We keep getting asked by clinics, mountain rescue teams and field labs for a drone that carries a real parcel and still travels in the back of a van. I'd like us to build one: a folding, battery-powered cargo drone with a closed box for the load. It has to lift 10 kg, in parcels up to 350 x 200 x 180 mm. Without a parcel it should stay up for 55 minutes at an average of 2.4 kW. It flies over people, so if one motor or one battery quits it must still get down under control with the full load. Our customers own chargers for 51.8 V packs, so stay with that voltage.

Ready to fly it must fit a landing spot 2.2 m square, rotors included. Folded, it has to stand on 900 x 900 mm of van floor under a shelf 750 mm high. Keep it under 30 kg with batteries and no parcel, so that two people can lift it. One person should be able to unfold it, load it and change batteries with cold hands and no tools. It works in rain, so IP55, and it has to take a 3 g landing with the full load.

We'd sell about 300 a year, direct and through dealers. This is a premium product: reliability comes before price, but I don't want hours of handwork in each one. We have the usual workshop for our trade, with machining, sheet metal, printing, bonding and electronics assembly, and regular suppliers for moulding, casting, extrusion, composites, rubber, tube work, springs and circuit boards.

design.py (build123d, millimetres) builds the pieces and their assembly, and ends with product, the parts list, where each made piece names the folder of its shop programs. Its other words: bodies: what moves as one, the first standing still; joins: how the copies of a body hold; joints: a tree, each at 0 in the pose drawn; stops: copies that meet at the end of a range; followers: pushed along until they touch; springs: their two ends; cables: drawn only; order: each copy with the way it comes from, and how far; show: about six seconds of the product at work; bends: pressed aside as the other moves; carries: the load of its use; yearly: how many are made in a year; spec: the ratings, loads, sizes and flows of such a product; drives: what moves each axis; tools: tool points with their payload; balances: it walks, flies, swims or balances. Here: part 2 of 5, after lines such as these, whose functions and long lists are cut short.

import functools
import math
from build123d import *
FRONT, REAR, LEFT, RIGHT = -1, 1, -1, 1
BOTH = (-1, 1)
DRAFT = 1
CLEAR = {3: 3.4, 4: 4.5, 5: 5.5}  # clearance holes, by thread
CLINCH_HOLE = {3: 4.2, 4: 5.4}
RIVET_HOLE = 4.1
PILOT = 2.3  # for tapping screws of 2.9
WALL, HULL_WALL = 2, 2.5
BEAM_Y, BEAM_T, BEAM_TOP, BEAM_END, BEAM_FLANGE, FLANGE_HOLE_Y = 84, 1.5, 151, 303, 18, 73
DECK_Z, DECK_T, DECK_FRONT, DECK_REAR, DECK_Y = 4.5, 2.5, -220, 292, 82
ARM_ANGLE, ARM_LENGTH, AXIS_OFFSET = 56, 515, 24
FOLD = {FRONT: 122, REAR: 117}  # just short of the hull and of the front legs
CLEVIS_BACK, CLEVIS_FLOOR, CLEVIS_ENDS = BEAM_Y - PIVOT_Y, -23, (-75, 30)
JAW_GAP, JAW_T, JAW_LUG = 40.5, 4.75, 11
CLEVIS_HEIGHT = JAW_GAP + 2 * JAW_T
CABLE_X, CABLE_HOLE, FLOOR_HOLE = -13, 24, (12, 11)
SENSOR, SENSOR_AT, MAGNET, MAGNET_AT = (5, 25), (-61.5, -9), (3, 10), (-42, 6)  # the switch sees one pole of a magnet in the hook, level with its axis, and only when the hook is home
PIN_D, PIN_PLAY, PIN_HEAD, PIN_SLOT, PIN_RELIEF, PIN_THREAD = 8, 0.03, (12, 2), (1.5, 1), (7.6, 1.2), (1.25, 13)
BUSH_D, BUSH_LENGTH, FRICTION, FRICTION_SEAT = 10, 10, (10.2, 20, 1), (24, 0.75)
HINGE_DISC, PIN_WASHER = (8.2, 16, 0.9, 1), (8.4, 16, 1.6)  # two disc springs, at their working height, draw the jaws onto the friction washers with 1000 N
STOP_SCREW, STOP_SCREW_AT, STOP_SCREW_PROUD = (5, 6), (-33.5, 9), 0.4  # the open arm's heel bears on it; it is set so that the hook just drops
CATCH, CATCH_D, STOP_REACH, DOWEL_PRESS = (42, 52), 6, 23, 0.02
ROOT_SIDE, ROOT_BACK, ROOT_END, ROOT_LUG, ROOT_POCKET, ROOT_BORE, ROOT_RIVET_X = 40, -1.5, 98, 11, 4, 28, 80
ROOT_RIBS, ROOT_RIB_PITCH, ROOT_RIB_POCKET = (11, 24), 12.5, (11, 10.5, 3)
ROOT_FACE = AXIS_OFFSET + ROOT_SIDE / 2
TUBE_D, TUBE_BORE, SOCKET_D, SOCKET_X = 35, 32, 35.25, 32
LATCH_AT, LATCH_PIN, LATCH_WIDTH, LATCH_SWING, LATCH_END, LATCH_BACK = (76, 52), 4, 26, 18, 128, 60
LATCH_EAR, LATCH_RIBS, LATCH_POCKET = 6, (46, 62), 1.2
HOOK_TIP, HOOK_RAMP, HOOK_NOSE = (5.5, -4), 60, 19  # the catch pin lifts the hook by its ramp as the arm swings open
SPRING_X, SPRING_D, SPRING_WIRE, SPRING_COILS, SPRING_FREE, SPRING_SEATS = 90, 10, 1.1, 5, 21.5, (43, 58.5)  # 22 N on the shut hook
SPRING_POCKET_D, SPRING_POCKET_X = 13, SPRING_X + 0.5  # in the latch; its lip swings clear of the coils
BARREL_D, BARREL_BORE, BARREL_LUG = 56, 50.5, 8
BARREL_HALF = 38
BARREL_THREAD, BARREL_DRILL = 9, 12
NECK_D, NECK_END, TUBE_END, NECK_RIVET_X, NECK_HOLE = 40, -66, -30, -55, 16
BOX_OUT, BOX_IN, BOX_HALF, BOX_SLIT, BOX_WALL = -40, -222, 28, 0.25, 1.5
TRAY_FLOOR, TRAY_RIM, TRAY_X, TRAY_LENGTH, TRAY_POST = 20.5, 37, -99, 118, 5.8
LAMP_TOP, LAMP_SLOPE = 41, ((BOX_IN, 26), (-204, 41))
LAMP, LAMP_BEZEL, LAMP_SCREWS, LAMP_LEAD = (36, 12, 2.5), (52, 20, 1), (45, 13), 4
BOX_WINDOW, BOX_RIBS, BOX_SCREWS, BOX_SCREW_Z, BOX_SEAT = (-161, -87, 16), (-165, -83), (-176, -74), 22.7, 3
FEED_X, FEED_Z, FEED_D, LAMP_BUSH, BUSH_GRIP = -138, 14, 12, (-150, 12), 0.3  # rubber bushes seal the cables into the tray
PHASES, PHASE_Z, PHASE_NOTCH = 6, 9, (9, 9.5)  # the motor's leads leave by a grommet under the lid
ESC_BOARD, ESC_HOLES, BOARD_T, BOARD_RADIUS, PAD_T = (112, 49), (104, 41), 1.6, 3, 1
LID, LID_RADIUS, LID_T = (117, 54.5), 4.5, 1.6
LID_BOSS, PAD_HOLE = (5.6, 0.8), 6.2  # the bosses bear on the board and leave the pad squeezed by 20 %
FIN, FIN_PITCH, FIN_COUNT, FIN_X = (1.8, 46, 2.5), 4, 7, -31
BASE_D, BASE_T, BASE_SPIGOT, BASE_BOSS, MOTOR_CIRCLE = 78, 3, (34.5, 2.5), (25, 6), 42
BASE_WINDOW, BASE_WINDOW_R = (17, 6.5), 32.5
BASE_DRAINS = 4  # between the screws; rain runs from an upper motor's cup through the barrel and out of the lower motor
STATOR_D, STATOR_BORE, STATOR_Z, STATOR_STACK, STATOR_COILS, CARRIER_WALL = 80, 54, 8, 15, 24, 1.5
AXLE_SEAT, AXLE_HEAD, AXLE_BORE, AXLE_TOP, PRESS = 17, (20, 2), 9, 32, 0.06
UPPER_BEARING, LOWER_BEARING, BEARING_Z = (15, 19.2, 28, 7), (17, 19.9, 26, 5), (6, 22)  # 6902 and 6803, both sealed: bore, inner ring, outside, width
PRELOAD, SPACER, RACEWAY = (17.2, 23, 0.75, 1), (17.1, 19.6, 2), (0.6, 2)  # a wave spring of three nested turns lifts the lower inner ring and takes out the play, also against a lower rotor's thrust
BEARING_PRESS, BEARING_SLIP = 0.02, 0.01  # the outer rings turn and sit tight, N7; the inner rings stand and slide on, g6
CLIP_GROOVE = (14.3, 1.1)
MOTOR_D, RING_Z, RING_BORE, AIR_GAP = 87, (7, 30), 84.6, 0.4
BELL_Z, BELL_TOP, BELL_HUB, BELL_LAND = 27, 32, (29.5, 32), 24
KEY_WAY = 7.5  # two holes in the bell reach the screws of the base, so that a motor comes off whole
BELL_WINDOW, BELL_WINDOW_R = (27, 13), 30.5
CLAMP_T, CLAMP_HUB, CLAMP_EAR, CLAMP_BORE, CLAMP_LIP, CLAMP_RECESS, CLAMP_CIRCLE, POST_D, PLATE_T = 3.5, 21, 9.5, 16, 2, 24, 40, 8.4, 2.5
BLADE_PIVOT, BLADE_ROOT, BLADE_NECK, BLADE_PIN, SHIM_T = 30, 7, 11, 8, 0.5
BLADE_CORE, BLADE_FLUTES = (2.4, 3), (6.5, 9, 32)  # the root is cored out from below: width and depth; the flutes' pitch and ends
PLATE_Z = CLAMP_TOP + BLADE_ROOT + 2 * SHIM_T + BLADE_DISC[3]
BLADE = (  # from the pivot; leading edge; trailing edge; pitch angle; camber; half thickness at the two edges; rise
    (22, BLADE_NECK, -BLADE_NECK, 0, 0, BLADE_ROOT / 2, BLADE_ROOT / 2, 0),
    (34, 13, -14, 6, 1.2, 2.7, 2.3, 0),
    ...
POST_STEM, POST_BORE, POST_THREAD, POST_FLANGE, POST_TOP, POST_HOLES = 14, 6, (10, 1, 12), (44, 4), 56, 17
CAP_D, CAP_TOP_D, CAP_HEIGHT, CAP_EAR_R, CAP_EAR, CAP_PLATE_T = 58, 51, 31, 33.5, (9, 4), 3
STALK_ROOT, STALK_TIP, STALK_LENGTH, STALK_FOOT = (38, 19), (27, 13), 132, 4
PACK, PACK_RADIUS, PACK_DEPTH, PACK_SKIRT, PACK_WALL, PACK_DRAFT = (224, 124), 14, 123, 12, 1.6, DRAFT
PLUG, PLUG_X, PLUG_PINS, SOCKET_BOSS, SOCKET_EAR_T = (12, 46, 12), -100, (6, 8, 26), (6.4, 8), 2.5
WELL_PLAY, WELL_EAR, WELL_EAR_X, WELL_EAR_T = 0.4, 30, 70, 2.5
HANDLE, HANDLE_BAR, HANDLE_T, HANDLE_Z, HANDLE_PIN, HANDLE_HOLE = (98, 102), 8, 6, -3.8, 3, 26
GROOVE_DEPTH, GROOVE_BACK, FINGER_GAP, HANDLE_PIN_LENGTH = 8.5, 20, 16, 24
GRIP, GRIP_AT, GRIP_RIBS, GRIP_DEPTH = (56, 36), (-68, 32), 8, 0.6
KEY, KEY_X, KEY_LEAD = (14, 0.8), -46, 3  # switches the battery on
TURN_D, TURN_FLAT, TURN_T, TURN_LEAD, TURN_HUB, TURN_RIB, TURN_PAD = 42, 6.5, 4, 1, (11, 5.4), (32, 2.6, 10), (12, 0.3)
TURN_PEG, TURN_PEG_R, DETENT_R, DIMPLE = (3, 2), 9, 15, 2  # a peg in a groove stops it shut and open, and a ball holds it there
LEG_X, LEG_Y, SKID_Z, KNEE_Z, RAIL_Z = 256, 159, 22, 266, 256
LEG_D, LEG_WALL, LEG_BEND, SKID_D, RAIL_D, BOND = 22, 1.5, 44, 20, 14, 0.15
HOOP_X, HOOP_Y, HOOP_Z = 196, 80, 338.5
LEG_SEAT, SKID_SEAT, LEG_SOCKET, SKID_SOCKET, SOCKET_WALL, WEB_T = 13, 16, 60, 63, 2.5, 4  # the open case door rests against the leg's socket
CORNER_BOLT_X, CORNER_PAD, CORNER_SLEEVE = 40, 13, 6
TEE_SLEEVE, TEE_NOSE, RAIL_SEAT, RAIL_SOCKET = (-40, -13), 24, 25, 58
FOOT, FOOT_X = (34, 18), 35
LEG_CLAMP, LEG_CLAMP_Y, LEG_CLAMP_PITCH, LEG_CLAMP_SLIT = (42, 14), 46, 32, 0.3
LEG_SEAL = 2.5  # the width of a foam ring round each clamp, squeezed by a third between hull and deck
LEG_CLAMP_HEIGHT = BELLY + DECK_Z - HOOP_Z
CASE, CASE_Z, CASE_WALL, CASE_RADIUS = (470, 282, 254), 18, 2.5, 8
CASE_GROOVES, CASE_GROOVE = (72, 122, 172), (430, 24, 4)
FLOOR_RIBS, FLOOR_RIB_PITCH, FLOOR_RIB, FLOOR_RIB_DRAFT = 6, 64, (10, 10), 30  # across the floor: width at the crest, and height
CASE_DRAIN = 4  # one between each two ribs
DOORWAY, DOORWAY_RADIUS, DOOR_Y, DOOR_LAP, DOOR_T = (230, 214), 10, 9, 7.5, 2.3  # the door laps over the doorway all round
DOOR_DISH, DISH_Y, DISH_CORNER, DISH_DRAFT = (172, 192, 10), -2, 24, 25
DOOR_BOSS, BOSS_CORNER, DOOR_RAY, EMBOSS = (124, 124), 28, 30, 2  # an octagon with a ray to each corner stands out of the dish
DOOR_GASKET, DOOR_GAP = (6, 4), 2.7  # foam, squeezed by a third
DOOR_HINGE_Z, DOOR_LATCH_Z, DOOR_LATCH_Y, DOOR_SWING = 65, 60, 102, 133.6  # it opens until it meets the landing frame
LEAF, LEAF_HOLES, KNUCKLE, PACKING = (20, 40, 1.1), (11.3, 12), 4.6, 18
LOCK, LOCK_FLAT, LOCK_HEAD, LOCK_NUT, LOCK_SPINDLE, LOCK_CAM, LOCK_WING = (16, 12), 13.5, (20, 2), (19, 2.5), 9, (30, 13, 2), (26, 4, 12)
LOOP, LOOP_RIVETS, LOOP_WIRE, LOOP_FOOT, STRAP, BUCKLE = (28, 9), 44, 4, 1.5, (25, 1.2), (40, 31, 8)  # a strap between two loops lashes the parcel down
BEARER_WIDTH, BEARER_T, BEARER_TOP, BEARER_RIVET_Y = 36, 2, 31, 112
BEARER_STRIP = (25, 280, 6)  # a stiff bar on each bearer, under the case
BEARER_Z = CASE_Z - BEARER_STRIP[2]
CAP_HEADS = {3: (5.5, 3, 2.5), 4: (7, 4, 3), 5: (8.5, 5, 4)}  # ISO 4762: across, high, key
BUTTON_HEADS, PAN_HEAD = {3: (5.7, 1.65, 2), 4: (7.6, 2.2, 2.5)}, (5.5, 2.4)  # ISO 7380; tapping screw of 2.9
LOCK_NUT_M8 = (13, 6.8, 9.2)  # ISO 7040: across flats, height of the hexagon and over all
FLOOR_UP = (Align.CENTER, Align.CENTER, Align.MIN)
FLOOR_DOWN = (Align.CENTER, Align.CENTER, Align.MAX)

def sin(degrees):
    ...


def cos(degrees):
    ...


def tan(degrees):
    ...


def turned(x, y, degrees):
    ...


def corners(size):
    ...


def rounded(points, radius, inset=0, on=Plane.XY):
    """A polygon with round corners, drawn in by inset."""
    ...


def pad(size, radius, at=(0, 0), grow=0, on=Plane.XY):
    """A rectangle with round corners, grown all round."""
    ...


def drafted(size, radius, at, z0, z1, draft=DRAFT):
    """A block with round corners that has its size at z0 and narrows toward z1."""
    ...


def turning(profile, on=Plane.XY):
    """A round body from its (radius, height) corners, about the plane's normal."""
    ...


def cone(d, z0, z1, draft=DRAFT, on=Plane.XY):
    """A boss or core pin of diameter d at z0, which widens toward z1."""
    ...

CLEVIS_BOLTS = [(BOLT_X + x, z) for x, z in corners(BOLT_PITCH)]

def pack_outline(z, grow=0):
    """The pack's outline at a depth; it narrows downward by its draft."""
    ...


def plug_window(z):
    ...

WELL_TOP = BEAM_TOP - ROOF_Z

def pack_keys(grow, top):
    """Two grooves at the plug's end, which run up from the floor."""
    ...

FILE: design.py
def case_room(wall):
    with BuildPart() as room:
        extrude(pack_outline(-PACK_SKIRT, -wall), amount=wall + PACK_SKIRT - PACK_DEPTH, taper=PACK_DRAFT)
        add(pack_keys(wall, WELL_TOP + 2 * WELL_EAR_T + wall), mode=Mode.SUBTRACT)
    return room.part


def make_battery_case():
    with BuildPart() as case:
        add(case_room(0))
        add(case_room(PACK_WALL), mode=Mode.SUBTRACT)
        extrude(plug_window(-PACK_DEPTH), amount=PACK_WALL, mode=Mode.SUBTRACT)
    return case.part


def handle_groove(grow):
    """The sunken way of the handle, round an island."""
    depth, top = GROOVE_DEPTH + grow, Plane.XY
    length, island = HANDLE[0] + GROOVE_BACK + 1, HANDLE[0] - HANDLE_BAR - FINGER_GAP
    with BuildPart() as groove:
        extrude(pad((length, HANDLE[1] + 2), 2, (length / 2 - GROOVE_BACK, 0), grow, top), amount=-depth, taper=DRAFT)
        extrude(pad((2 * island, HANDLE[1] - 2 * HANDLE_BAR - 2), 8, grow=-grow, on=top.offset(-depth)), amount=depth, taper=DRAFT, mode=Mode.SUBTRACT)
    return groove.part


def lid_room(grow=0):
    with BuildPart() as room:
        extrude(pad(PACK, PACK_RADIUS, grow=grow - PACK_WALL - 1.5, on=Plane.XY.offset(-PACK_SKIRT - 2)), amount=PACK_SKIRT + 2 - WALL + grow, taper=DRAFT)
        add(handle_groove(WALL - grow), mode=Mode.SUBTRACT)
    return room.part


@functools.cache
def lid_moulding():
    with BuildPart() as lid:
        extrude(pack_outline(-PACK_SKIRT), amount=PACK_SKIRT, taper=DRAFT)
        extrude(pack_outline(-PACK_SKIRT, -PACK_WALL - 0.1), amount=-2, taper=DRAFT)  # lip, inside the case
        add(lid_room(), mode=Mode.SUBTRACT)
        add(handle_groove(0), mode=Mode.SUBTRACT)
        extrude(pad((3, 30), 1, (HANDLE[0] - HANDLE_BAR / 2, 0), on=Plane.XY.offset(-GROOVE_DEPTH)), amount=GROOVE_DEPTH + HANDLE_Z - HANDLE_T / 2)  # the handle's rest
        with BuildSketch():
            with Locations(*[(GRIP_AT[0], side * GRIP_AT[1]) for side in BOTH]):
                with GridLocations(0, GRIP[1] / GRIP_RIBS, 1, GRIP_RIBS):
                    Rectangle(GRIP[0], 2.4)  # ribbed grips
            with Locations((GRIP_AT[0], 0)):
                with GridLocations(7, 0, 4, 1):
                    Circle(1.5)  # charge lamps shine through
            with Locations((KEY_X, 0)):
                Circle(KEY[0] / 2 + 0.2)
        extrude(amount=-GRIP_DEPTH, mode=Mode.SUBTRACT)
        with Locations((KEY_X, 0)):
            Hole(KEY_LEAD / 2, 2 * WALL)
    return lid.part


def make_battery_lid():
    with BuildPart() as lid:
        add(lid_moulding())
        with Locations(*[Plane((0, side * PACK[1] / 2, HANDLE_Z), z_dir=(0, side, 0)) for side in BOTH]):
            Hole(HANDLE_PIN / 2 + 0.05, HANDLE_HOLE)
    return lid.part


def handle_blank():
    with BuildPart() as handle:
        with BuildSketch() as outline:
            with Locations((-HANDLE_T / 2, 0)):
                Rectangle(HANDLE[0] + HANDLE_T / 2, HANDLE[1], align=(Align.MIN, Align.CENTER))
                Rectangle(HANDLE[0] + HANDLE_T / 2 - HANDLE_BAR, HANDLE[1] - 2 * HANDLE_BAR, align=(Align.MIN, Align.CENTER), mode=Mode.SUBTRACT)
            fillet(outline.vertices().filter_by(lambda v: v.X > 0), 6)
        extrude(amount=HANDLE_T / 2, both=True)
    return handle.part


def make_battery_handle():
    with BuildPart() as handle:
        add(handle_blank())
        with Locations(Plane.XZ):
            Hole(HANDLE_PIN / 2 + 0.1)
    return handle.part


SOCKET_Z = -PACK_DEPTH - PACK_WALL - SOCKET_BOSS[1]
SOCKET_POINTS = [(PLUG_X, side * (PLUG[1] / 2 + 8)) for side in BOTH]


def well_room(wall, top=WELL_TOP + WELL_EAR_T):
    with BuildPart() as room:
        extrude(pack_outline(top, WELL_PLAY + wall), amount=-PACK_DEPTH - wall - top, taper=PACK_DRAFT)
        add(pack_keys(-WELL_PLAY - wall, WELL_TOP + WELL_EAR_T - wall), mode=Mode.SUBTRACT)
    return room.part


def make_battery_well():
    with BuildPart() as well:
        add(well_room(PACK_WALL, WELL_TOP))
        with BuildSketch(Plane.XY.offset(WELL_TOP)):
            add(pad(PACK, PACK_RADIUS, grow=WELL_PLAY + PACK_WALL))
            with GridLocations(2 * WELL_EAR_X, 0, 2, 1):
                RectangleRounded(WELL_EAR, 2 * FLANGE_HOLE_Y + 12, 5)
            with Locations(*corners((2 * WELL_EAR_X, 2 * FLANGE_HOLE_Y))):
                Circle(CLEAR[3] / 2, mode=Mode.SUBTRACT)
        extrude(amount=WELL_EAR_T)
        add(well_room(0), mode=Mode.SUBTRACT)
        extrude(plug_window(-PACK_DEPTH), amount=-PACK_WALL, mode=Mode.SUBTRACT)
        for x, y in SOCKET_POINTS:
            add(cone(SOCKET_BOSS[0], SOCKET_Z, -PACK_DEPTH - PACK_WALL, DRAFT, Plane((x, y, 0))))
            add(cone(PILOT, SOCKET_Z, -PACK_DEPTH - PACK_WALL, 0, Plane((x, y, 0))), mode=Mode.SUBTRACT)
        with BuildSketch(Plane.XY.offset(-PACK_DEPTH)):
            with GridLocations(56, 0, 3, 1):
                RectangleRounded(40, 80, 8)  # cooling air passes through
        extrude(amount=-PACK_WALL, mode=Mode.SUBTRACT)
    return well.part


def latch_hollows():
    """The peg's groove, whose ends stop half a turn, and a dimple for the ball at each end."""
    play = 0.2
    short = math.degrees(play / TURN_PEG_R)
    with BuildPart() as groove:
        with BuildSketch():
            with BuildLine(mode=Mode.PRIVATE) as way:
                CenterArc((0, 0), TURN_PEG_R, short, 180 - 2 * short)
            SlotArc(way.wire(), TURN_PEG[0] + 2 * play)
        extrude(amount=TURN_PEG[1])
    return [groove.part, *(turning(((0, 0), (DIMPLE / 2, 0), (0, DIMPLE / 2)), Plane((side * DETENT_R, 0, 0))) for side in BOTH)]


def make_turn_latch():
    """Shut, its round side (+y) lies over the battery's lid; half a turn brings the flat there."""
    with BuildPart() as latch:
        with BuildSketch(Plane.XY.offset(TURN_LEAD), mode=Mode.PRIVATE) as disc:
            Circle(TURN_D / 2)
            split(bisect_by=Plane.XZ.offset(TURN_FLAT), keep=Keep.BOTTOM)
            fillet(disc.vertices().filter_by(lambda v: v.Y < -1), 4)
        extrude(disc.sketch, amount=TURN_T - TURN_LEAD, taper=5)
        extrude(disc.sketch, amount=-TURN_LEAD, taper=55)  # it rides up onto a lid that stands a little proud
        add(cone(TURN_HUB[0], TURN_HUB[1], TURN_T - 1, 5))
        extrude(pad(TURN_RIB, 1, (0, TURN_FLAT + 2.5), on=Plane.XY.offset(TURN_T)), amount=TURN_RIB[2] - TURN_T, taper=2)
        Hole(5.2 / 2)
        add(latch_hollows(), mode=Mode.SUBTRACT)
    return latch.part


# ---------------------------------------------------------------- Arm hinge

ARM_TURN = 180 - ARM_ANGLE  # the open arm's line, in the clevis
CATCH_AT = turned(*CATCH, ARM_TURN)
STOP_AT = {end: turned(STOP_REACH, AXIS_OFFSET - ROOT_SIDE / 2 - CATCH_D / 2, ARM_TURN - FOLD[end]) for end in BOTH}
FLOOR_HOLES = [(SENSOR_AT[0], side * FLOOR_HOLE[1]) for side in BOTH]


def clevis(end):
    left, right = CLEVIS_ENDS
    with BuildPart() as fork:
        with BuildSketch() as plan:
            Polygon((left, CLEVIS_BACK), (right, CLEVIS_BACK), (right, JAW_LUG), (left, JAW_LUG + 3), align=None)
            fillet(plan.vertices().group_by(Axis.Y)[-2:][0] + plan.vertices().group_by(Axis.Y)[-1], 7)
        extrude(amount=CLEVIS_HEIGHT / 2, both=True)
        with Locations((0, CLEVIS_FLOOR, 0)):
            Box(-3 * left, -3 * CLEVIS_FLOOR, JAW_GAP, align=(Align.CENTER, Align.MIN, Align.CENTER), mode=Mode.SUBTRACT)
        Hole(PIN_D / 2)
        with Locations(CATCH_AT, STOP_AT[end]):
            Hole((CATCH_D - DOWEL_PRESS) / 2)
        with BuildSketch(Plane.XZ.offset(-CLEVIS_FLOOR)):
            with Locations(*CLEVIS_BOLTS):
                Circle(CLEAR[5] / 2)
            with Locations((CABLE_X, 0)):
                Circle(CABLE_HOLE / 2)
            with Locations((SENSOR_AT[0], 0)):
                Circle(SENSOR[0] / 2 + 0.05)
            with Locations(STOP_SCREW_AT):
                Circle(STOP_SCREW[0] / 2)
            with Locations(*FLOOR_HOLES):
                Circle(FLOOR_HOLE[0] / 2)  # they save weight
        extrude(amount=CLEVIS_FLOOR - CLEVIS_BACK, mode=Mode.SUBTRACT)
    return fork.part


def make_front_clevis():
    return clevis(FRONT)


def make_rear_clevis():
    return clevis(REAR)


def root_outline():
    """The cable way opens on a square end, so the folded arm's cables lie round the lug and on no edge."""
    inner = AXIS_OFFSET - ROOT_SIDE / 2
    floor = CLEVIS_FLOOR + STOP_SCREW_PROUD
    heel = (floor - ROOT_FACE * cos(ARM_TURN)) / sin(ARM_TURN)  # the mitred heel lands on the stop screw
    toe = (floor - ROOT_BACK * sin(ARM_TURN)) / cos(ARM_TURN)
    ear_x, ear_y = LATCH_AT
    with BuildSketch() as plan:
        Polygon((ROOT_END, inner), (ROOT_END, ROOT_FACE), (heel, ROOT_FACE), (ROOT_BACK, toe), (ROOT_BACK, inner), align=None)
        Circle(ROOT_LUG)
        with Locations((ear_x, ROOT_FACE)):
            Rectangle(2 * LATCH_EAR, ear_y - ROOT_FACE, align=(Align.CENTER, Align.MIN))
        with Locations(LATCH_AT):
            Circle(LATCH_EAR)
        points = plan.vertices()
        fillet([v for v in points if abs(math.hypot(v.X, v.Y) - ROOT_LUG) < 0.01 and v.Y > 0 or abs(v.Y - ROOT_FACE) < 0.01 and heel + 1 < v.X < ROOT_END - 1], 6.5)
        fillet([v for v in plan.vertices() if abs(v.X - heel) < 0.01], 2)
    return plan.sketch


def root_pockets():
    """The root is ribbed where the tube doesn't reach."""
    with BuildSketch() as pockets:
        with Locations(*[(x, AXIS_OFFSET) for x in (9, 22)]):
            RectangleRounded(9, 22, 3.5)
    return pockets.sketch


def root_rib_pockets():
    """Ribs stand between them, on the root's outer side."""
    with BuildSketch(Plane.XZ.offset(-ROOT_FACE)) as pockets:
        with Locations(*[(x, k * ROOT_RIB_PITCH) for x in ROOT_RIBS for k in (-1, 0, 1)]):
            RectangleRounded(*ROOT_RIB_POCKET[:2], 3.2)
    return pockets.sketch


def make_arm_root():
    socket = Plane((ROOT_END, AXIS_OFFSET, 0), z_dir=(1, 0, 0))
    with BuildPart() as root:
        extrude(root_outline(), amount=ROOT_SIDE / 2, both=True)
        with Locations((LATCH_AT[0], ROOT_FACE, 0)):
            Box(ROOT_SIDE, ROOT_SIDE, LATCH_WIDTH + 0.4, align=(Align.CENTER, Align.MIN, Align.CENTER), mode=Mode.SUBTRACT)
        with Locations(socket):
            Hole(SOCKET_D / 2, ROOT_END - SOCKET_X)
            Hole(ROOT_BORE / 2)
            Cone(SOCKET_D / 2, SOCKET_D / 2 + 0.5, 0.5, align=FLOOR_DOWN, mode=Mode.SUBTRACT)
        Hole(BUSH_D / 2)
        for side in BOTH:
            face = Plane((0, 0, side * ROOT_SIDE / 2), z_dir=(0, 0, side))
            with Locations(face):
                Hole(FRICTION_SEAT[0] / 2, FRICTION_SEAT[1])
            extrude(root_pockets().moved(Pos(face.origin)), amount=-side * ROOT_POCKET, mode=Mode.SUBTRACT)
        extrude(root_rib_pockets(), amount=ROOT_RIB_POCKET[2], mode=Mode.SUBTRACT)
        with Locations(LATCH_AT):
            Hole((LATCH_PIN - DOWEL_PRESS) / 2)
        with Locations((ROOT_RIVET_X, AXIS_OFFSET)):
            Hole(RIVET_HOLE / 2)
        with Locations(Plane((SPRING_X, ROOT_FACE, 0), z_dir=(0, 1, 0))):
            Hole(SPRING_D / 2 + 0.25, ROOT_FACE - SPRING_SEATS[0])
    return root.part


def latch_pockets():
    """Ribs stand between them, across the hook's back."""
    with BuildSketch(Plane.XZ.offset(LATCH_AT[1] - LATCH_BACK)) as pockets:
        with Locations(*[(x - LATCH_AT[0], z) for x in LATCH_RIBS for z in (-8, 0, 8)]):
            RectangleRounded(13, 5.5, 2.2)
    return pockets.sketch


def make_arm_latch():
    """A rocker about the origin: the hook at -x drops over the catch pin, and the thumb presses the tail at +x."""
    face, back, end = ROOT_FACE - LATCH_AT[1], LATCH_BACK - LATCH_AT[1], LATCH_END - LATCH_AT[0]
    pin, gap = CATCH[0] - LATCH_AT[0], CATCH_D / 2 + 0.05
    tail = [turned(end, face, LATCH_SWING), turned(end, face + 3, LATCH_SWING), turned(end - 22, face + 3, LATCH_SWING)]  # it lies flat on the root when pressed
    tip = Vector(pin - HOOK_TIP[0], HOOK_TIP[1])
    nose = [tuple(tip + Vector(turned(-along, across, -HOOK_RAMP)))[:2] for along, across in ((HOOK_NOSE, 2.5), (HOOK_NOSE, 0), (0, 0))]
    with BuildPart() as latch:
        with BuildSketch() as plan:
            Polygon((pin + 9, face + 3), (pin + 12, face), (pin + 20, face), (pin + 23, face + 2), turned(-1, face, LATCH_SWING), *tail, (end - 28, back), (pin - 6, back), *nose, (pin + 6, tip.Y), align=None)
            with BuildLine(mode=Mode.PRIVATE) as way:
                CenterArc((0, 0), -pin - 0.2, 179.6, LATCH_SWING)  # about the pivot, so that no load lifts the hook
            SlotArc(way.wire(), 2 * gap + 0.4, mode=Mode.SUBTRACT)
            fillet([v for v in plan.vertices() if (v.X > pin + 5 or v.X < pin and abs(v.Y - back) < 0.01) and v.X < end - 3], 3.2)
            fillet([v for v in plan.vertices() if v.X < pin - 12], 1)
        extrude(amount=LATCH_WIDTH / 2, both=True)
        Hole(LATCH_PIN / 2 + 0.05)
        with Locations((*MAGNET_AT, LATCH_WIDTH / 2)):
            Hole(MAGNET[0] / 2 + 0.05, LATCH_WIDTH / 2)
        with Locations(Plane((SPRING_POCKET_X - LATCH_AT[0], SPRING_SEATS[1] - LATCH_AT[1], 0), z_dir=(0, -1, 0))):
            Cylinder(SPRING_POCKET_D / 2, 2 * back, align=FLOOR_UP, mode=Mode.SUBTRACT)
        extrude(latch_pockets(), amount=LATCH_POCKET, mode=Mode.SUBTRACT)
    return latch.part


def make_latch_spring():
    with BuildPart() as spring:
        with BuildSketch():
            Circle(SPRING_D / 2)
            Circle(SPRING_D / 2 - SPRING_WIRE, mode=Mode.SUBTRACT)
        extrude(amount=SPRING_SEATS[1] - SPRING_SEATS[0])
    return spring.part


NUT_Z = -CLEVIS_HEIGHT - 2 * HINGE_DISC[3] - PIN_WASHER[2]
PIN_END = round(NUT_Z - LOCK_NUT_M8[2] - PIN_THREAD[0])


def hinge_pin_profile():
    shank, thread, run_out = (PIN_D - PIN_PLAY) / 2, PIN_D / 2, PIN_END + PIN_THREAD[1]
    head, high, neck, relief = PIN_HEAD[0] / 2, PIN_HEAD[1], PIN_RELIEF[0] / 2, -PIN_RELIEF[1]
    return ((0, PIN_END), (thread - 0.8, PIN_END), (thread, PIN_END + 0.8), (thread, run_out), (shank, run_out), (shank, relief), (neck, relief), (neck, 0), (head, 0), (head, high - 0.4), (head - 0.4, high), (0, high))


def make_hinge_pin():
    with BuildPart() as pin:
        add(turning(hinge_pin_profile()))
        with Locations((0, 0, PIN_HEAD[1])):
            Box(PIN_HEAD[0], *PIN_SLOT, align=FLOOR_DOWN, mode=Mode.SUBTRACT)  # a driver holds it while the nut is set
    return pin.part


# ---------------------------------------------------------------- Motor barrel and controller box

NECK = Plane((0, 0, 0), (0, 1, 0), (-1, 0, 0))  # its normal points along the tube, to the fuselage
MOTOR_POINTS = [turned(MOTOR_CIRCLE / 2, 0, 45 + 90 * k) for k in range(4)]


def barrel_room(stock=0):
    """The two cores, which meet in the middle and leave four lugs."""
    def section(z):
        grow = abs(z) * tan(DRAFT)
        lug = BARREL_LUG / 2 + BARREL_HALF * tan(DRAFT) - grow
        with BuildSketch(Plane.XY.offset(z)) as room:
            Circle(BARREL_BORE / 2 + grow)
            with PolarLocations(MOTOR_CIRCLE / 2 + BARREL_LUG, 4, 45):
                SlotCenterToCenter(2 * BARREL_LUG, 2 * lug, mode=Mode.SUBTRACT)
            fillet([v for v in room.vertices() if math.hypot(v.X, v.Y) > BARREL_BORE / 2 - 0.1 and min(abs(v.X), abs(v.Y)) > 1], 1)
        return room.sketch

    with BuildPart() as room:
        loft([section(side * (BARREL_HALF + stock)) for side in (-1, 0, 1)], ruled=True)
    return room.part


def neck_core():
    """It hollows the neck down to the barrel's wall."""
    with BuildPart() as core:
        add(cone(TUBE_BORE - 2, BARREL_D / 3, 5 - NECK_END, DRAFT, NECK))
        Cylinder(BARREL_D / 2, BARREL_D, mode=Mode.SUBTRACT)
    return core.part


def barrel_casting(stock=0):
    half, slim = BARREL_HALF + stock, (BARREL_HALF + stock) * tan(0.7)
    with BuildPart() as barrel:
        add(turning(((0, -half), (BARREL_D / 2 - slim, -half), (BARREL_D / 2, 0), (BARREL_D / 2 - slim, half), (0, half)), Plane.XY))
        add(cone(NECK_D, 0, -NECK_END, 0, NECK))
        add([barrel_room(stock), neck_core()], mode=Mode.SUBTRACT)
    return barrel.part


def make_motor_barrel():
    with BuildPart() as barrel:
        add(barrel_casting())
        for side in BOTH:
            with Locations(Plane((0, 0, side * BARREL_HALF), z_dir=(0, 0, side))):
                Hole(BASE_SPIGOT[0] / 2 + 0.025, BASE_SPIGOT[1] + 0.5)
                with Locations(*MOTOR_POINTS):
                    Hole(4 / 2, BARREL_THREAD)
                    Hole(3.3 / 2, BARREL_DRILL)
        with Locations(NECK.offset(-NECK_END)):
            Hole(SOCKET_D / 2, TUBE_END - NECK_END)
            Hole(NECK_HOLE / 2, -NECK_END)
            Cone(SOCKET_D / 2, SOCKET_D / 2 + 0.5, 0.5, align=FLOOR_DOWN, mode=Mode.SUBTRACT)
        with Locations(Plane(NECK.z_dir * -NECK_RIVET_X, z_dir=NECK.y_dir)):
            Hole(RIVET_HOLE / 2)
    return barrel.part


BOX_LENGTH, BOX_MIDDLE = BOX_OUT - BOX_IN, (BOX_OUT + BOX_IN) / 2
LID_POINTS = [(TRAY_X + x, y) for x, y in corners(ESC_HOLES)]
LAMP_FACE = Plane(((LAMP_SLOPE[0][0] + LAMP_SLOPE[1][0]) / 2 + 0.5, 0, (LAMP_SLOPE[0][1] + LAMP_SLOPE[1][1]) / 2), (0, 1, 0), (LAMP_SLOPE[0][1] - LAMP_SLOPE[1][1], 0, LAMP_SLOPE[1][0] - LAMP_SLOPE[0][0]))


def box_skin(inset):
    """One side of the controller box, with z pointing away from the tube: the lamp's block stands above the tray."""
    tray_end = TRAY_X - TRAY_LENGTH / 2
    with BuildPart() as skin:
        extrude(pad((BOX_LENGTH, 2 * BOX_HALF), 5, (BOX_MIDDLE, 0), -inset, Plane.XY.offset(BOX_SLIT)), amount=LAMP_TOP - BOX_SLIT - inset, taper=DRAFT)
        split(bisect_by=LAMP_FACE.offset(-inset), keep=Keep.BOTTOM)
        rim, step = TRAY_RIM - inset, tray_end - inset
        tray = ((TRAY_X - ESC_BOARD[0] / 2 - 0.7 - inset, rim), (TRAY_X - ESC_BOARD[0] / 2 - 0.5 - inset, TRAY_FLOOR), (0, TRAY_FLOOR)) if inset else ((0, rim),)
        with BuildSketch(Plane.XZ):
            Polygon((step, rim), *tray, (0, 2 * LAMP_TOP), (step - (2 * LAMP_TOP - rim) * tan(DRAFT), 2 * LAMP_TOP), align=None)
        extrude(amount=2 * BOX_HALF, both=True, mode=Mode.SUBTRACT)
    return skin.part

def box_hollows():
    """All that is cored from outside: the tray with its four posts, and the wells of the clamping screws."""
    floor, board = TRAY_FLOOR + BOX_WALL, TRAY_RIM - BOARD_T
    with BuildPart() as tray:
        extrude(pad(ESC_BOARD, 3, (TRAY_X, 0), 0.6, Plane.XY.offset(TRAY_RIM)), amount=floor - TRAY_RIM, taper=DRAFT)
        for x, y in LID_POINTS:
            add(cone(TRAY_POST, board, floor, DRAFT, Plane((x, y, 0))), mode=Mode.SUBTRACT)
            add(cone(PILOT - 0.1, floor - 0.2, board, 0.5, Plane((x, y, 0))))
        with Locations((BOX_OUT - 2, PHASE_Z, TRAY_RIM)):
            Box(8, *PHASE_NOTCH, align=FLOOR_DOWN)
        for at, d in (((FEED_X, 0), FEED_D), (LAMP_BUSH, LAMP_LEAD)):
            add(cone(d, TRAY_FLOOR, floor, 0, Plane((*at, 0))))
    wells = []
    for x in BOX_SCREWS:
        for side, hole, seat in ((1, CLEAR[3] - 0.2, BOX_SEAT), (-1, PILOT, 10.5)):
            wells.append(turning(((0, BOX_SLIT), (hole / 2 - 0.05, BOX_SLIT), (hole / 2 + 0.05, seat), (2.9, seat), (3.25, LAMP_TOP + 1), (0, LAMP_TOP + 1)), Plane((x, side * BOX_SCREW_Z, 0))))
    return [tray.part, *wells, cone(LAMP_LEAD, TRAY_FLOOR, LAMP_TOP, DRAFT, Plane((LAMP_FACE.origin.X, 0, 0)))]


def box_passages(beyond=1):
    """The ways for the tube, for the barrel's neck, for the lamp's lead and for the propellers' air."""
    left, right, high = BOX_WINDOW
    with BuildPart() as window:
        extrude(rounded(((left - 1, -high), (right + 1, -high), (right - 1, high), (left + 1, high)), 3, on=Plane.XZ), amount=BOX_HALF + beyond, both=True)
    lead = drafted((LAMP_LEAD, LAMP_LEAD + 0.5), 0.5, (BOX_RIBS[0], LAMP_BUSH[1]), TUBE_D / 4, TRAY_FLOOR)
    return [cone(TUBE_D, BOX_IN - beyond, NECK_END, 0, Plane.YZ), cone(NECK_D, NECK_END, BOX_OUT + beyond, 0, Plane.YZ), lead, window.part]


@functools.cache
def make_controller_housing():
    with BuildPart() as room:
        add(box_skin(BOX_WALL))
        for x in BOX_RIBS:
            add(drafted((1.4, 3 * BOX_HALF), 0.3, (x, 0), BOX_SLIT, LAMP_TOP, -0.5), mode=Mode.SUBTRACT)
        for x in BOX_SCREWS:
            for side in BOTH:
                add(cone(8.4, BOX_SLIT, LAMP_TOP, 0.5, Plane((x, side * BOX_SCREW_Z, 0))), mode=Mode.SUBTRACT)
    with BuildPart() as housing:
        add(box_skin(0))
        add(room.part, mode=Mode.SUBTRACT)
        add(box_hollows(), mode=Mode.SUBTRACT)
        add(box_passages(), mode=Mode.SUBTRACT)
    return housing.part


def make_controller_lid():
    with BuildPart() as lid:
        extrude(pad(LID, LID_RADIUS), amount=LID_T, taper=3)
        for k in range(FIN_COUNT):
            extrude(pad(FIN, 0.8, (FIN_X + (k - FIN_COUNT // 2) * FIN_PITCH, 0), on=Plane.XY.offset(LID_T)), amount=FIN[2], taper=5)
        fillet([edge for face in lid.faces().filter_by(Plane.XY).group_by(Axis.Z)[1] for wire in face.inner_wires() for edge in wire.edges()], 0.5)
        for x, y in corners(ESC_HOLES):
            add(cone(LID_BOSS[0], -LID_BOSS[1], 0, 5, Plane((x, y, 0))))
            add([cone(CLEAR[3] - 0.2, 0, z, 3, Plane((x, y, 0))) for z in (LID_T, -LID_BOSS[1])], mode=Mode.SUBTRACT)
    return lid.part


def make_thermal_pad():
    with BuildPart() as sheet:
        with BuildSketch():
            RectangleRounded(*LID, LID_RADIUS)
            with Locations(*corners(ESC_HOLES)):
                Circle(PAD_HOLE / 2, mode=Mode.SUBTRACT)
        extrude(amount=PAD_T)
    return sheet.part


# ---------------------------------------------------------------- Motor and propeller

def motor_base_profile():
    seat, spigot, top = STATOR_BORE / 2 - 0.03, BASE_SPIGOT[0] / 2, STATOR_Z + STATOR_STACK
    bore, boss, low, step = STATOR_BORE / 2 - CARRIER_WALL, BASE_BOSS[0] / 2, -BASE_BOSS[1], -BASE_SPIGOT[1]
    return ((AXLE_SEAT / 2, low + 0.5), (AXLE_SEAT / 2 + 0.5, low), (boss, low), (boss, step), (spigot - 0.5, step), (spigot, step + 0.5), (spigot, 0), (BASE_D / 2, 0), (BASE_D / 2, BASE_T),
            (seat + 1.5, BASE_T), (seat + 1.5, STATOR_Z), (seat, STATOR_Z), (seat, top - 0.5), (seat - 0.5, top), (bore, top), (bore, BASE_T), (AXLE_SEAT / 2, BASE_T))


DRAIN_POINTS = [turned(MOTOR_CIRCLE / 2, 0, 360 * k / BASE_DRAINS) for k in range(BASE_DRAINS)]


def make_motor_base():
    with BuildPart() as base:
        add(turning(motor_base_profile()))
        with BuildSketch():
            with PolarLocations(BASE_WINDOW_R, 8):
                SlotOverall(*BASE_WINDOW, rotation=90)
            with Locations(*MOTOR_POINTS, *DRAIN_POINTS):
                Circle(CLEAR[4] / 2)
        extrude(amount=BASE_T, mode=Mode.SUBTRACT)
    return base.part


CLIP_Z, LAND_Z = BEARING_Z[1] + UPPER_BEARING[3], BEARING_Z[0] + LOWER_BEARING[3]


def motor_axle_profile():
    low, seat, groove = -BASE_BOSS[1], (AXLE_SEAT + PRESS) / 2, CLIP_GROOVE[0] / 2
    lower, upper = ((bearing[0] - BEARING_SLIP) / 2 for bearing in (LOWER_BEARING, UPPER_BEARING))
    head, foot, thread = AXLE_HEAD[0] / 2, low - AXLE_HEAD[1], AXLE_TOP - POST_THREAD[2] - 2
    return ((AXLE_BORE / 2, foot), (head, foot), (head, low), (seat, low), (seat, BASE_T - 0.5), (lower, BASE_T), (lower, BEARING_Z[1] - 0.4), (lower - 0.2, BEARING_Z[1]), (upper, BEARING_Z[1]), (upper, CLIP_Z), (groove, CLIP_Z), (groove, CLIP_Z + CLIP_GROOVE[1]),
            (upper, CLIP_Z + CLIP_GROOVE[1]), (upper, AXLE_TOP - 0.5), (upper - 0.5, AXLE_TOP), (POST_THREAD[0] / 2, AXLE_TOP), (POST_THREAD[0] / 2, thread), (AXLE_BORE / 2, thread))


def make_motor_axle():
    return turning(motor_axle_profile())


def motor_bell_profile():
    """Each bearing goes in from its own end, down to the land between them."""
    lower, upper = ((bearing[2] - BEARING_PRESS) / 2 for bearing in (LOWER_BEARING, UPPER_BEARING))
    low, step, spigot, (slim, stout) = BEARING_Z[0] - 0.5, BEARING_Z[1] - 2, RING_BORE / 2 - 0.03, (d / 2 for d in BELL_HUB)
    outside = ((slim, low), (slim, step - 1.5), (stout, step), (stout, BELL_Z), (spigot - 0.4, BELL_Z), (spigot, BELL_Z + 0.4), (spigot, RING_Z[1]), (MOTOR_D / 2, RING_Z[1]), (MOTOR_D / 2, BELL_TOP - 0.8), (MOTOR_D / 2 - 0.8, BELL_TOP))
    return (*outside, (upper + 0.5, BELL_TOP), (upper, BELL_TOP - 0.5), (upper, BEARING_Z[1]), (BELL_LAND / 2, BEARING_Z[1]), (BELL_LAND / 2, LAND_Z), (lower, LAND_Z), (lower, low + 0.4), (lower + 0.4, low))


CLAMP_POINTS = [turned(CLAMP_CIRCLE / 2, 0, 45 + 90 * k) for k in range(4)]
KEY_WAYS = [(0, side * MOTOR_CIRCLE / 2) for side in BOTH]


def make_motor_bell():
    with BuildPart() as bell:
        add(turning(motor_bell_profile()))
        with BuildSketch(Plane.XY.offset(BELL_Z)):
            with PolarLocations(BELL_WINDOW_R, 6):
                SlotOverall(*BELL_WINDOW, rotation=90)
            with Locations(*CLAMP_POINTS):
                Circle(3 / 2)
            with Locations(*KEY_WAYS):
                Circle(KEY_WAY / 2)
        extrude(amount=BELL_TOP - BELL_Z, mode=Mode.SUBTRACT)
    return bell.part


CLAMP_SPIGOT = (UPPER_BEARING[2] - 0.08, BELL_TOP - CLIP_Z - 0.1)


def make_bearing_spacer():
    with BuildPart() as spacer:
        Cylinder(SPACER[1] / 2, SPACER[2], align=FLOOR_UP)
        Hole(SPACER[0] / 2)
    return spacer.part


def clamp_outline():
    """A lozenge: a hub with two flat sides and the two round ears, joined by tangents."""
    lean = math.degrees(math.asin((CLAMP_HUB + 3.5 - CLAMP_EAR) / BLADE_PIVOT))
    hub, ear = turned(0, CLAMP_HUB + 3.5, -lean), turned(0, CLAMP_EAR, -lean)
    half = (hub, (BLADE_PIVOT + ear[0], ear[1]), (BLADE_PIVOT + ear[0], -ear[1]), (hub[0], -hub[1]))
    with BuildSketch() as outline:
        Polygon(*half[::-1], *((-x, y) for x, y in half), align=None)
        with GridLocations(2 * BLADE_PIVOT, 0, 2, 1):
            Circle(CLAMP_EAR)
        fillet([v for v in outline.vertices() if abs(v.Y) > CLAMP_HUB - 1], 5)
    return outline.sketch


def make_propeller_clamp():
    """Its underside, on the bell, is z = 0."""
    with BuildPart() as clamp:
        extrude(clamp_outline(), amount=CLAMP_T)
        with Locations(*CLAMP_POINTS):
            Cylinder(POST_D / 2, PLATE_Z - BELL_TOP, align=FLOOR_UP)  # the posts stop the folded blades
            Hole(CLEAR[3] / 2)
        Cylinder(CLAMP_SPIGOT[0] / 2, CLAMP_SPIGOT[1], align=FLOOR_DOWN)  # spigot, over the upper bearing
        with Locations((0, 0, -CLAMP_SPIGOT[1])):
            Hole(CLAMP_RECESS / 2, CLAMP_SPIGOT[1] + CLAMP_T - CLAMP_LIP)
        Hole(CLAMP_BORE / 2)
        with GridLocations(2 * BLADE_PIVOT, 0, 2, 1):
            Cylinder(BLADE_PIN / 2, PLATE_Z - BELL_TOP, align=FLOOR_UP)  # washers and blade are threaded onto it
            Hole(4 / 2)
    return clamp.part


def make_clamp_plate():
    with BuildPart() as plate:
        extrude(clamp_outline(), amount=PLATE_T)
        Hole(CLAMP_RECESS / 2)
        with Locations(*CLAMP_POINTS):
            Hole(CLEAR[3] / 2)
        with GridLocations(2 * BLADE_PIVOT, 0, 2, 1):
            Hole(CLEAR[4] / 2)
    return plate.part


def blade_section(x, lead, trail, pitch, camber, nose, tail, rise):
    """A flat-bottomed aerofoil."""
    def point(t, up):
        y = lead + (trail - lead) * t
        return y, rise + y * tan(pitch) + up * (nose + (tail - nose) * t) + (up > 0) * camber * 2.6 * math.sqrt(t) * (1 - t)
    steps = (0, 0.04, 0.12, 0.25, 0.42, 0.6, 0.8, 1)
    with BuildSketch(Plane.YZ.offset(x)) as section:
        with BuildLine():
            Spline([point(t, 1) for t in steps])
            Polyline(point(1, 1), point(1, -1), point(0, -1), point(0, 1))
        make_face()
    return section.sketch


@functools.cache
def make_ccw_blade():
    with BuildPart() as blade:
        loft([blade_section(*row) for row in BLADE])
        with BuildSketch():
            Circle(BLADE_NECK)
            Rectangle(BLADE[0][0], 2 * BLADE_NECK, align=(Align.MIN, Align.CENTER))
            Circle(BLADE_PIN / 2 + 0.1, mode=Mode.SUBTRACT)
        extrude(amount=BLADE_ROOT / 2, both=True)
        pitch, start, end = BLADE_FLUTES
        with BuildSketch(Plane.XY.offset(BLADE_CORE[1] - BLADE_ROOT / 2)):
            with PolarLocations(BLADE_PIN / 4 + BLADE_NECK / 2, 5, 80, 250):
                Circle(BLADE_CORE[0] / 2)
            with Locations(*[((start + end) / 2, k * pitch) for k in (-1, 0, 1)]):
                SlotCenterToCenter(end - start, BLADE_CORE[0])
        extrude(amount=-2 * BLADE_CORE[1], taper=-DRAFT, mode=Mode.SUBTRACT)
    return blade.part


def make_cw_blade():
    return mirror(make_ccw_blade(), Plane.XZ)


# ---------------------------------------------------------------- Antennas

def antenna_post_profile():
    thread, stem, flange, foot = POST_THREAD[0] / 2, POST_STEM / 2, POST_FLANGE[0] / 2, AXLE_TOP - POST_THREAD[2]
    under = POST_TOP - POST_FLANGE[1]
    return ((POST_BORE / 2, foot), (thread - 0.7, foot), (thread, foot + 0.7), (thread, AXLE_TOP - 2), (thread - 0.7, AXLE_TOP - 2), (thread - 0.7, AXLE_TOP), (stem, AXLE_TOP), (stem, under - 1.5), (stem + 1.5, under), (flange, under), (flange, POST_TOP), (POST_BORE / 2, POST_TOP))


POST_POINTS = [(0, side * POST_HOLES) for side in BOTH]
EAR_POINTS = [(side * CAP_EAR_R, 0) for side in BOTH]


def make_antenna_post():
    with BuildPart() as post:
        add(turning(antenna_post_profile()))
        with Locations(*POST_POINTS):
            Hole(3 / 2)
    return post.part


def make_antenna_plate():
    with BuildPart() as plate:
        with BuildSketch() as outline:
            Circle(CAP_D / 2)
            SlotCenterToCenter(2 * CAP_EAR_R, CAP_EAR[0])
            fillet([v for v in outline.vertices() if abs(v.X) < CAP_D / 2 and abs(v.Y) > 1], 2)
            Circle(POST_BORE / 2, mode=Mode.SUBTRACT)
            with Locations(*POST_POINTS):
                Circle(CLEAR[3] / 2, mode=Mode.SUBTRACT)
            with Locations(*EAR_POINTS):
                Circle(3 / 2, mode=Mode.SUBTRACT)
        extrude(amount=CAP_PLATE_T)
    return plate.part


def cap_skin(inset):
    with BuildPart() as skin:
        Cone(CAP_D / 2 - inset, CAP_TOP_D / 2 - inset, CAP_HEIGHT - inset, align=FLOOR_UP)
        fillet(skin.edges().sort_by(Axis.Z)[-1], 3.5 - inset)
    return skin.part


def make_antenna_cap():
    with BuildPart() as cap:
        add(cap_skin(0))
        with BuildSketch():
            SlotCenterToCenter(2 * CAP_EAR_R, CAP_EAR[0])
        extrude(amount=CAP_EAR[1], taper=3)
        add(cap_skin(WALL), mode=Mode.SUBTRACT)
        with BuildSketch(Plane.XY.offset(CAP_HEIGHT)):
            Circle(CAP_TOP_D / 2 - 5)
            Circle(CAP_TOP_D / 2 - 6.5, mode=Mode.SUBTRACT)
        extrude(amount=-0.5, mode=Mode.SUBTRACT)
        for x, y in EAR_POINTS:
            add(cone(CLEAR[3], 0, CAP_EAR[1], DRAFT, Plane((x, y, 0))), mode=Mode.SUBTRACT)
    return cap.part


def stalk_skin(inset):
    with BuildPart() as skin:
        for z, size in ((0, STALK_ROOT), (STALK_LENGTH - inset, STALK_TIP)):
            with BuildSketch(Plane.XY.offset(z)):
                SlotOverall(size[0] - 2 * inset, size[1] - 2 * inset)
        loft(ruled=True)
        fillet(skin.edges().group_by(Axis.Z)[-1], 3 - inset)
    return skin.part


def make_antenna_stalk():
    with BuildPart() as stalk:
        add(stalk_skin(0))
        with BuildSketch():
            Circle(POST_FLANGE[0] / 2 + 1)
        extrude(amount=STALK_FOOT, taper=2)
        add(stalk_skin(WALL), mode=Mode.SUBTRACT)
        with Locations(*POST_POINTS):
            Cylinder(CLEAR[3] / 2, STALK_FOOT, align=FLOOR_UP, mode=Mode.SUBTRACT)
        with Locations((0, 0, STALK_LENGTH)):
            Hole(1, WALL)  # drain
    return stalk.part


# ---------------------------------------------------------------- Landing frame

def hoop_path():
    """Both legs of one end, from the socket's floor up and over; x = 0 under the fuselage."""
    out = LEG_X - HOOP_X
    half = ((out, -LEG_Y, SKID_Z + LEG_SEAT - HOOP_Z), (out, -LEG_Y, KNEE_Z - HOOP_Z), (0, -HOOP_Y, 0))
    return [*half, *((x, -y, z) for x, y, z in half[::-1])]


def make_leg_hoop():
    with BuildPart() as hoop:
        with BuildLine() as path:
            points = [Vector(p) for p in hoop_path()]
            start = points[0]
            for before, corner, after in zip(points, points[1:], points[2:]):
                into, onward = (corner - before).normalized(), (after - corner).normalized()
                reach = LEG_BEND * tan(into.get_angle(onward) / 2)
                Line(start, corner - into * reach)
                start = corner + onward * reach
                TangentArc(corner - into * reach, start, tangent=into)
            Line(start, points[-1])
        with BuildSketch(Plane(points[0])):
            Circle(LEG_D / 2)
            Circle(LEG_D / 2 - LEG_WALL, mode=Mode.SUBTRACT)
        sweep(path=path.wire())
    return hoop.part


def leg_clamp_section():
    with BuildSketch(Plane.XZ) as section:
        with Locations((0, LEG_CLAMP_SLIT)):
            Rectangle(LEG_CLAMP[0], LEG_CLAMP_HEIGHT - LEG_CLAMP_SLIT, align=(Align.CENTER, Align.MIN))
        fillet(section.vertices(), 1)
        Circle(LEG_D / 2, mode=Mode.SUBTRACT)
    return section.sketch


def make_leg_clamp():
    with BuildPart() as clamp:
        extrude(leg_clamp_section(), amount=LEG_CLAMP[1] / 2, both=True)
        with GridLocations(LEG_CLAMP_PITCH, 0, 2, 1):
            Hole(CLEAR[4] / 2)
    return clamp.part


def make_leg_seal():
    """It lies on the hull's floor, and is drawn squeezed, up to the deck."""
    with BuildPart() as seal:
        with BuildSketch():
            add(pad(LEG_CLAMP, 0.5, grow=0.5 + LEG_SEAL))
            add(pad(LEG_CLAMP, 0.5, grow=0.5), mode=Mode.SUBTRACT)
        extrude(amount=DECK_Z - HULL_WALL)
    return seal.part


def corner_cores():
    """The leg's socket, which runs on into the bend, and the skid's."""
    leg, skid, room = LEG_D / 2 + BOND / 2, SKID_D / 2 + BOND / 2, LEG_D / 2 - 1
    with BuildPart() as upright:
        add(turning(((0, 0), (room, 0), (room + 0.15, LEG_SEAT), (leg, LEG_SEAT), (leg + 0.42, LEG_SOCKET), (0, LEG_SOCKET))))
        Sphere(room)
    level = turning(((0, 0), (skid - 1.3, 0), (skid - 1.1, SKID_SEAT), (skid, SKID_SEAT), (skid + 0.42, SKID_SOCKET), (0, SKID_SOCKET)), Plane.YZ)
    return upright.part, level


def make_corner_fitting():
    leg, skid = LEG_D / 2 + SOCKET_WALL, SKID_D / 2 + SOCKET_WALL
    with BuildPart() as corner:
        Cylinder(leg, LEG_SOCKET, align=FLOOR_UP, rotation=(0, 0, 180))
        Sphere(leg, rotation=(0, 0, 180))
        add(cone(2 * skid, 0, SKID_SOCKET, 0, Plane.YZ))
        with BuildSketch(Plane.XZ):
            Polygon((0, 0), (SKID_SOCKET - 2, 0), (SKID_SOCKET - 2, skid - 1), (leg - 1, LEG_SOCKET - 2), (0, LEG_SOCKET - 2), align=None)
        extrude(amount=WEB_T / 2, both=True)
        for side in BOTH:
            add(cone(CORNER_SLEEVE + 5, CORNER_PAD, skid - 3, 8, Plane((CORNER_BOLT_X, 0, 0), z_dir=(0, side, 0))))
        add(corner_cores(), mode=Mode.SUBTRACT)
        with Locations(Plane((CORNER_BOLT_X, 0, 0), z_dir=(0, 1, 0))):
            Hole(CORNER_SLEEVE / 2 + 0.05)
    return corner.part


def tee_cores():
    return cone(LEG_D + BOND, TEE_SLEEVE[1], TEE_SLEEVE[0], 0.5), turning(((0, TEE_NOSE - 6), (3, TEE_NOSE - 6), (RAIL_D / 2 - 1, RAIL_SEAT), (RAIL_D / 2 + BOND / 2, RAIL_SEAT), (RAIL_D / 2 + BOND / 2 + 0.3, RAIL_SOCKET), (0, RAIL_SOCKET)), Plane.YZ)


def make_rail_tee():
    """The origin is where the rail's axis meets the leg's."""
    low, high = TEE_SLEEVE
    leg, rail = LEG_D / 2 + SOCKET_WALL, RAIL_D / 2 + SOCKET_WALL
    with BuildPart() as tee:
        add(turning(((0, low), (leg, low), (leg, high - 1.5), (leg - 1.7, high), (0, high))))
        add(cone(2 * rail, TEE_NOSE, RAIL_SOCKET, 0, Plane.YZ))
        with Locations((TEE_NOSE, 0, 0)):
            Sphere(rail, rotation=(0, 90, 0))
        with BuildSketch(Plane.XZ):
            Polygon((leg - 2, low + 8), (TEE_NOSE + 10, 1 - rail), (TEE_NOSE + 10, 0), (TEE_NOSE - 8, 0), (leg - 2, high - 1), align=None)
        extrude(amount=WEB_T / 2, both=True)
        add(tee_cores(), mode=Mode.SUBTRACT)
    return tee.part


def make_foot_pad():
    """The origin is on the skid's axis."""
    with BuildPart() as foot:
        extrude(pad(FOOT, 3, on=Plane.XY.offset(-SKID_D / 2 + 2)), amount=SKID_D / 2 - 2 - SKID_Z, taper=10)
        add(cone(SKID_D + 2 * SOCKET_WALL, -FOOT[0], FOOT[0], 0, Plane.YZ), mode=Mode.SUBTRACT)
    return foot.part


# ---------------------------------------------------------------- Cargo case; its origin is the middle of its underside

DOOR_Z, DOOR_FACE = CASE[2] / 2, -CASE[0] / 2
DOOR = [size + 2 * DOOR_LAP for size in DOORWAY]
DOOR_OUT, DOOR_HINGE_Y = DOOR_GAP + DOOR_T, DOOR_Y - DOOR[0] / 2 - 0.5
HINGE_RIVETS = {leaf: [(DOOR_HINGE_Y + leaf * LEAF_HOLES[0], i * DOOR_HINGE_Z + j * LEAF_HOLES[1]) for i in BOTH for j in BOTH] for leaf in BOTH}
DOOR_LATCHES = [(DOOR_LATCH_Y, k * DOOR_LATCH_Z) for k in BOTH]
CASE_DRAINS = [((k - FLOOR_RIBS / 2) * FLOOR_RIB_PITCH, 0) for k in range(FLOOR_RIBS + 1)]
BEARER_X = LEG_X - CORNER_BOLT_X
CASE_RIVETS, LOOP_POINTS = corners((2 * BEARER_X, 2 * BEARER_RIVET_Y)), corners((2 * BEARER_X, LOOP_RIVETS))


def floor_rib(inset):
    """The hollow under one rib, with round feet and a round crest."""
    (wide, high), grow = FLOOR_RIB, inset * tan(45 - FLOOR_RIB_DRAFT / 2)
    crest, foot = wide / 2 + grow, wide / 2 + grow + high * tan(FLOOR_RIB_DRAFT)
    half = ((foot + high, -high), (foot + high, inset), (foot, inset), (crest, inset + high))
    with BuildSketch() as rib:
        Polygon(*half, *((-x, z) for x, z in half[::-1]), align=None)
        fillet(rib.vertices().group_by(Axis.Y)[-1], 3 + inset)
        fillet([v for v in rib.vertices() if abs(abs(v.X) - foot) < 0.01], 6 - inset)
    return rib.sketch


@functools.cache
def case_skin(inset):
    length, width, depth = CASE_GROOVE
    with BuildPart() as skin:
        with Locations((0, 0, DOOR_Z)):
            Box(*(size - 2 * inset for size in CASE))
        fillet(skin.edges(), CASE_RADIUS - inset)
        for side in BOTH:
            for z in CASE_GROOVES:
                wall = Plane((0, side * (CASE[1] / 2 - inset), z), (1, 0, 0), (0, side, 0))
                extrude(pad((length, width), width / 2 - 1, grow=inset * tan(20), on=wall), amount=-depth, taper=50, mode=Mode.SUBTRACT)
        with BuildSketch(Plane.XZ):
            with GridLocations(FLOOR_RIB_PITCH, 0, FLOOR_RIBS, 1):
                add(floor_rib(inset))
        extrude(amount=CASE[1], both=True, mode=Mode.SUBTRACT)
    return skin.part


def door_opening():
    return pad(DOORWAY, DOORWAY_RADIUS, (DOOR_Y, DOOR_Z), on=Plane.YZ.offset(DOOR_FACE))


def make_cargo_case():
    with BuildPart() as case:
        add(case_skin(0))
        add(case_skin(CASE_WALL), mode=Mode.SUBTRACT)
        extrude(door_opening(), amount=CASE_WALL + 0.5, mode=Mode.SUBTRACT)
        with BuildSketch(Plane.YZ.offset(DOOR_FACE)):
            with Locations(*[(y, DOOR_Z + z) for y, z in HINGE_RIVETS[-1]]):
                Circle(3.3 / 2)
        extrude(amount=CASE_WALL + 0.5, mode=Mode.SUBTRACT)
        for points, d in ((CASE_RIVETS + LOOP_POINTS, RIVET_HOLE), (CASE_DRAINS, CASE_DRAIN)):
            with Locations(*points):
                Cylinder(d / 2, 3 * CASE_WALL, mode=Mode.SUBTRACT)
    return case.part


def octagon(size, corner):
    x, y = size[0] / 2, size[1] / 2
    half = ((x - corner, -y), (x, corner - y), (x, y - corner), (x - corner, y))
    return [(DISH_Y + u, v) for u, v in (*half, *((-u, v) for u, v in half[::-1]))]


def door_form(wall):
    """The door's inner face grown by a wall, on a plate. x runs across the case, and z points outward from the rim."""
    grow = wall * tan(45 - DISH_DRAFT / 2)
    ray = [(DISH_Y + i * (DOOR_DISH[0] / 2 - DISH_CORNER), j * (DOOR_DISH[1] / 2 - DISH_CORNER)) for i, j in ((1, 1), (1, -1))]
    with BuildSketch(Plane.XY.offset(DOOR_DISH[2] + wall)) as star:
        Polygon(*octagon(DOOR_BOSS, BOSS_CORNER), align=None)
        with Locations((DISH_Y, 0)):
            for x, y in ray:
                Rectangle(2 * math.hypot(x - DISH_Y, y), DOOR_RAY, rotation=math.degrees(math.atan2(y, x - DISH_Y)))
        fillet(star.vertices(), 5)
        if wall:
            offset(amount=wall * tan(45 / 2))
    with BuildPart() as form:
        extrude(pad(DOOR, DOORWAY_RADIUS, (DOOR_Y, 0), 2 * DOOR_LAP, Plane.XY.offset(wall)), amount=-wall - DOOR_LAP)
        extrude(rounded(octagon(DOOR_DISH, DISH_CORNER), 14, -grow, Plane.XY.offset(wall)), amount=DOOR_DISH[2], taper=DISH_DRAFT)
        levels = form.edges().group_by(Axis.Z)
        fillet(levels[-1], DOOR_T + 0.2 + wall)
        fillet([edge for face in form.faces().filter_by(Plane.XY).group_by(Axis.Z)[1] for wire in face.inner_wires() for edge in wire.edges()], 2 * DOOR_T + 0.2 - wall)
        extrude(star.sketch, amount=EMBOSS, taper=45)
    return form.part


def door_outline():
    return pad(DOOR, DOORWAY_RADIUS, (DOOR_Y, 0), on=Plane.XY)


def lock_holes():
    """Their flats keep the locks from turning."""
    with BuildSketch() as holes:
        with Locations(*DOOR_LATCHES):
            Circle(LOCK[0] / 2 + 0.1)
            Rectangle(LOCK[0] + 1, LOCK_FLAT + 0.2, mode=Mode.INTERSECT)
    return holes.sketch


def make_case_door():
    with BuildPart() as door:
        extrude(door_outline(), amount=2 * DOOR_DISH[2])
        add(door_form(DOOR_T), mode=Mode.INTERSECT)
        add(door_form(0), mode=Mode.SUBTRACT)
        extrude(lock_holes(), amount=DOOR_T, mode=Mode.SUBTRACT)
        with Locations(*HINGE_RIVETS[1]):
            Hole(3.3 / 2)
    return door.part


def make_hinge_packing():
    """It lifts the case's leaf to the level of the door. The origin is between the rivets."""
    with BuildPart() as packing:
        with BuildSketch():
            RectangleRounded(PACKING, LEAF[1], 2)
            with GridLocations(0, 2 * LEAF_HOLES[1], 1, 2):
                Circle(3.3 / 2, mode=Mode.SUBTRACT)
        extrude(amount=DOOR_OUT)
    return packing.part


BEARER_HALF = LEG_Y - CORNER_PAD


def make_case_bearer():
    """A strap under the case; its upper face is z = 0."""
    high = BEARER_TOP - BEARER_Z
    with BuildPart() as bearer:
        with BuildSketch(Plane.YZ):
            with Locations((0, high)):
                RectangleRounded(2 * BEARER_HALF, 2 * (high + BEARER_T), 2 * BEARER_T)
                RectangleRounded(2 * (BEARER_HALF - BEARER_T), 2 * high, BEARER_T, mode=Mode.SUBTRACT)
            split(bisect_by=Plane.XZ.offset(-high))
        extrude(amount=BEARER_WIDTH / 2, both=True)
        with Locations(Plane((0, 0, SKID_Z - BEARER_Z), z_dir=(0, 1, 0))):
            Hole(CLINCH_HOLE[4] / 2)
        for pitch in (2 * BEARER_RIVET_Y, LOOP_RIVETS):
            with GridLocations(0, pitch, 1, 2):
                Hole(RIVET_HOLE / 2)
    return bearer.part


def make_bearer_strip():
    """It lies between bearer and case; its upper face is z = 0."""
    wide, long, thick = BEARER_STRIP
    with BuildPart() as strip:
        with BuildSketch():
            RectangleRounded(wide, long, 2)
            for pitch in (2 * BEARER_RIVET_Y, LOOP_RIVETS):
                with GridLocations(0, pitch, 1, 2):
                    Circle(RIVET_HOLE / 2, mode=Mode.SUBTRACT)
        extrude(amount=-thick)
    return strip.part


# ---------------------------------------------------------------- Bought parts

def socket_screw(profile, key):
    top = max(z for r, z in profile)
    with BuildPart() as screw:
        add(turning(profile))
        with BuildSketch(Plane.XY.offset(top)):
            RegularPolygon(key / 2, 6, major_radius=False)
        extrude(amount=-0.55 * key, mode=Mode.SUBTRACT)
    return screw.part


def shank(d, length):
    return (0, -length), (0.38 * d, -length), (d / 2, 0.12 * d - length), (d / 2, 0)


def make_cap_screw(d, length):
    head, high, key = CAP_HEADS[d]
    return socket_screw((*shank(d, length), (head / 2, 0), (head / 2, 0.9 * high), (0.45 * head, high), (0, high)), key)


def make_button_screw(length, d=3):
    head, high, key = BUTTON_HEADS[d]
    return socket_screw((*shank(d, length), (head / 2, 0), (head / 2, 0.15 * high), (0.4 * head, 0.65 * high), (0.24 * head, high), (0, high)), key)


def make_tapping_screw(length):
    head, high = PAN_HEAD
    return socket_screw(((0, -length), (0.3, -length), (1.45, 2.3 - length), (1.45, 0), (head / 2, 0), (head / 2, 1.4), (1.8, high), (0, high)), 2)


def make_set_screw(d, length):
    return socket_screw((*shank(d, length), (0, 0)), d / 2)
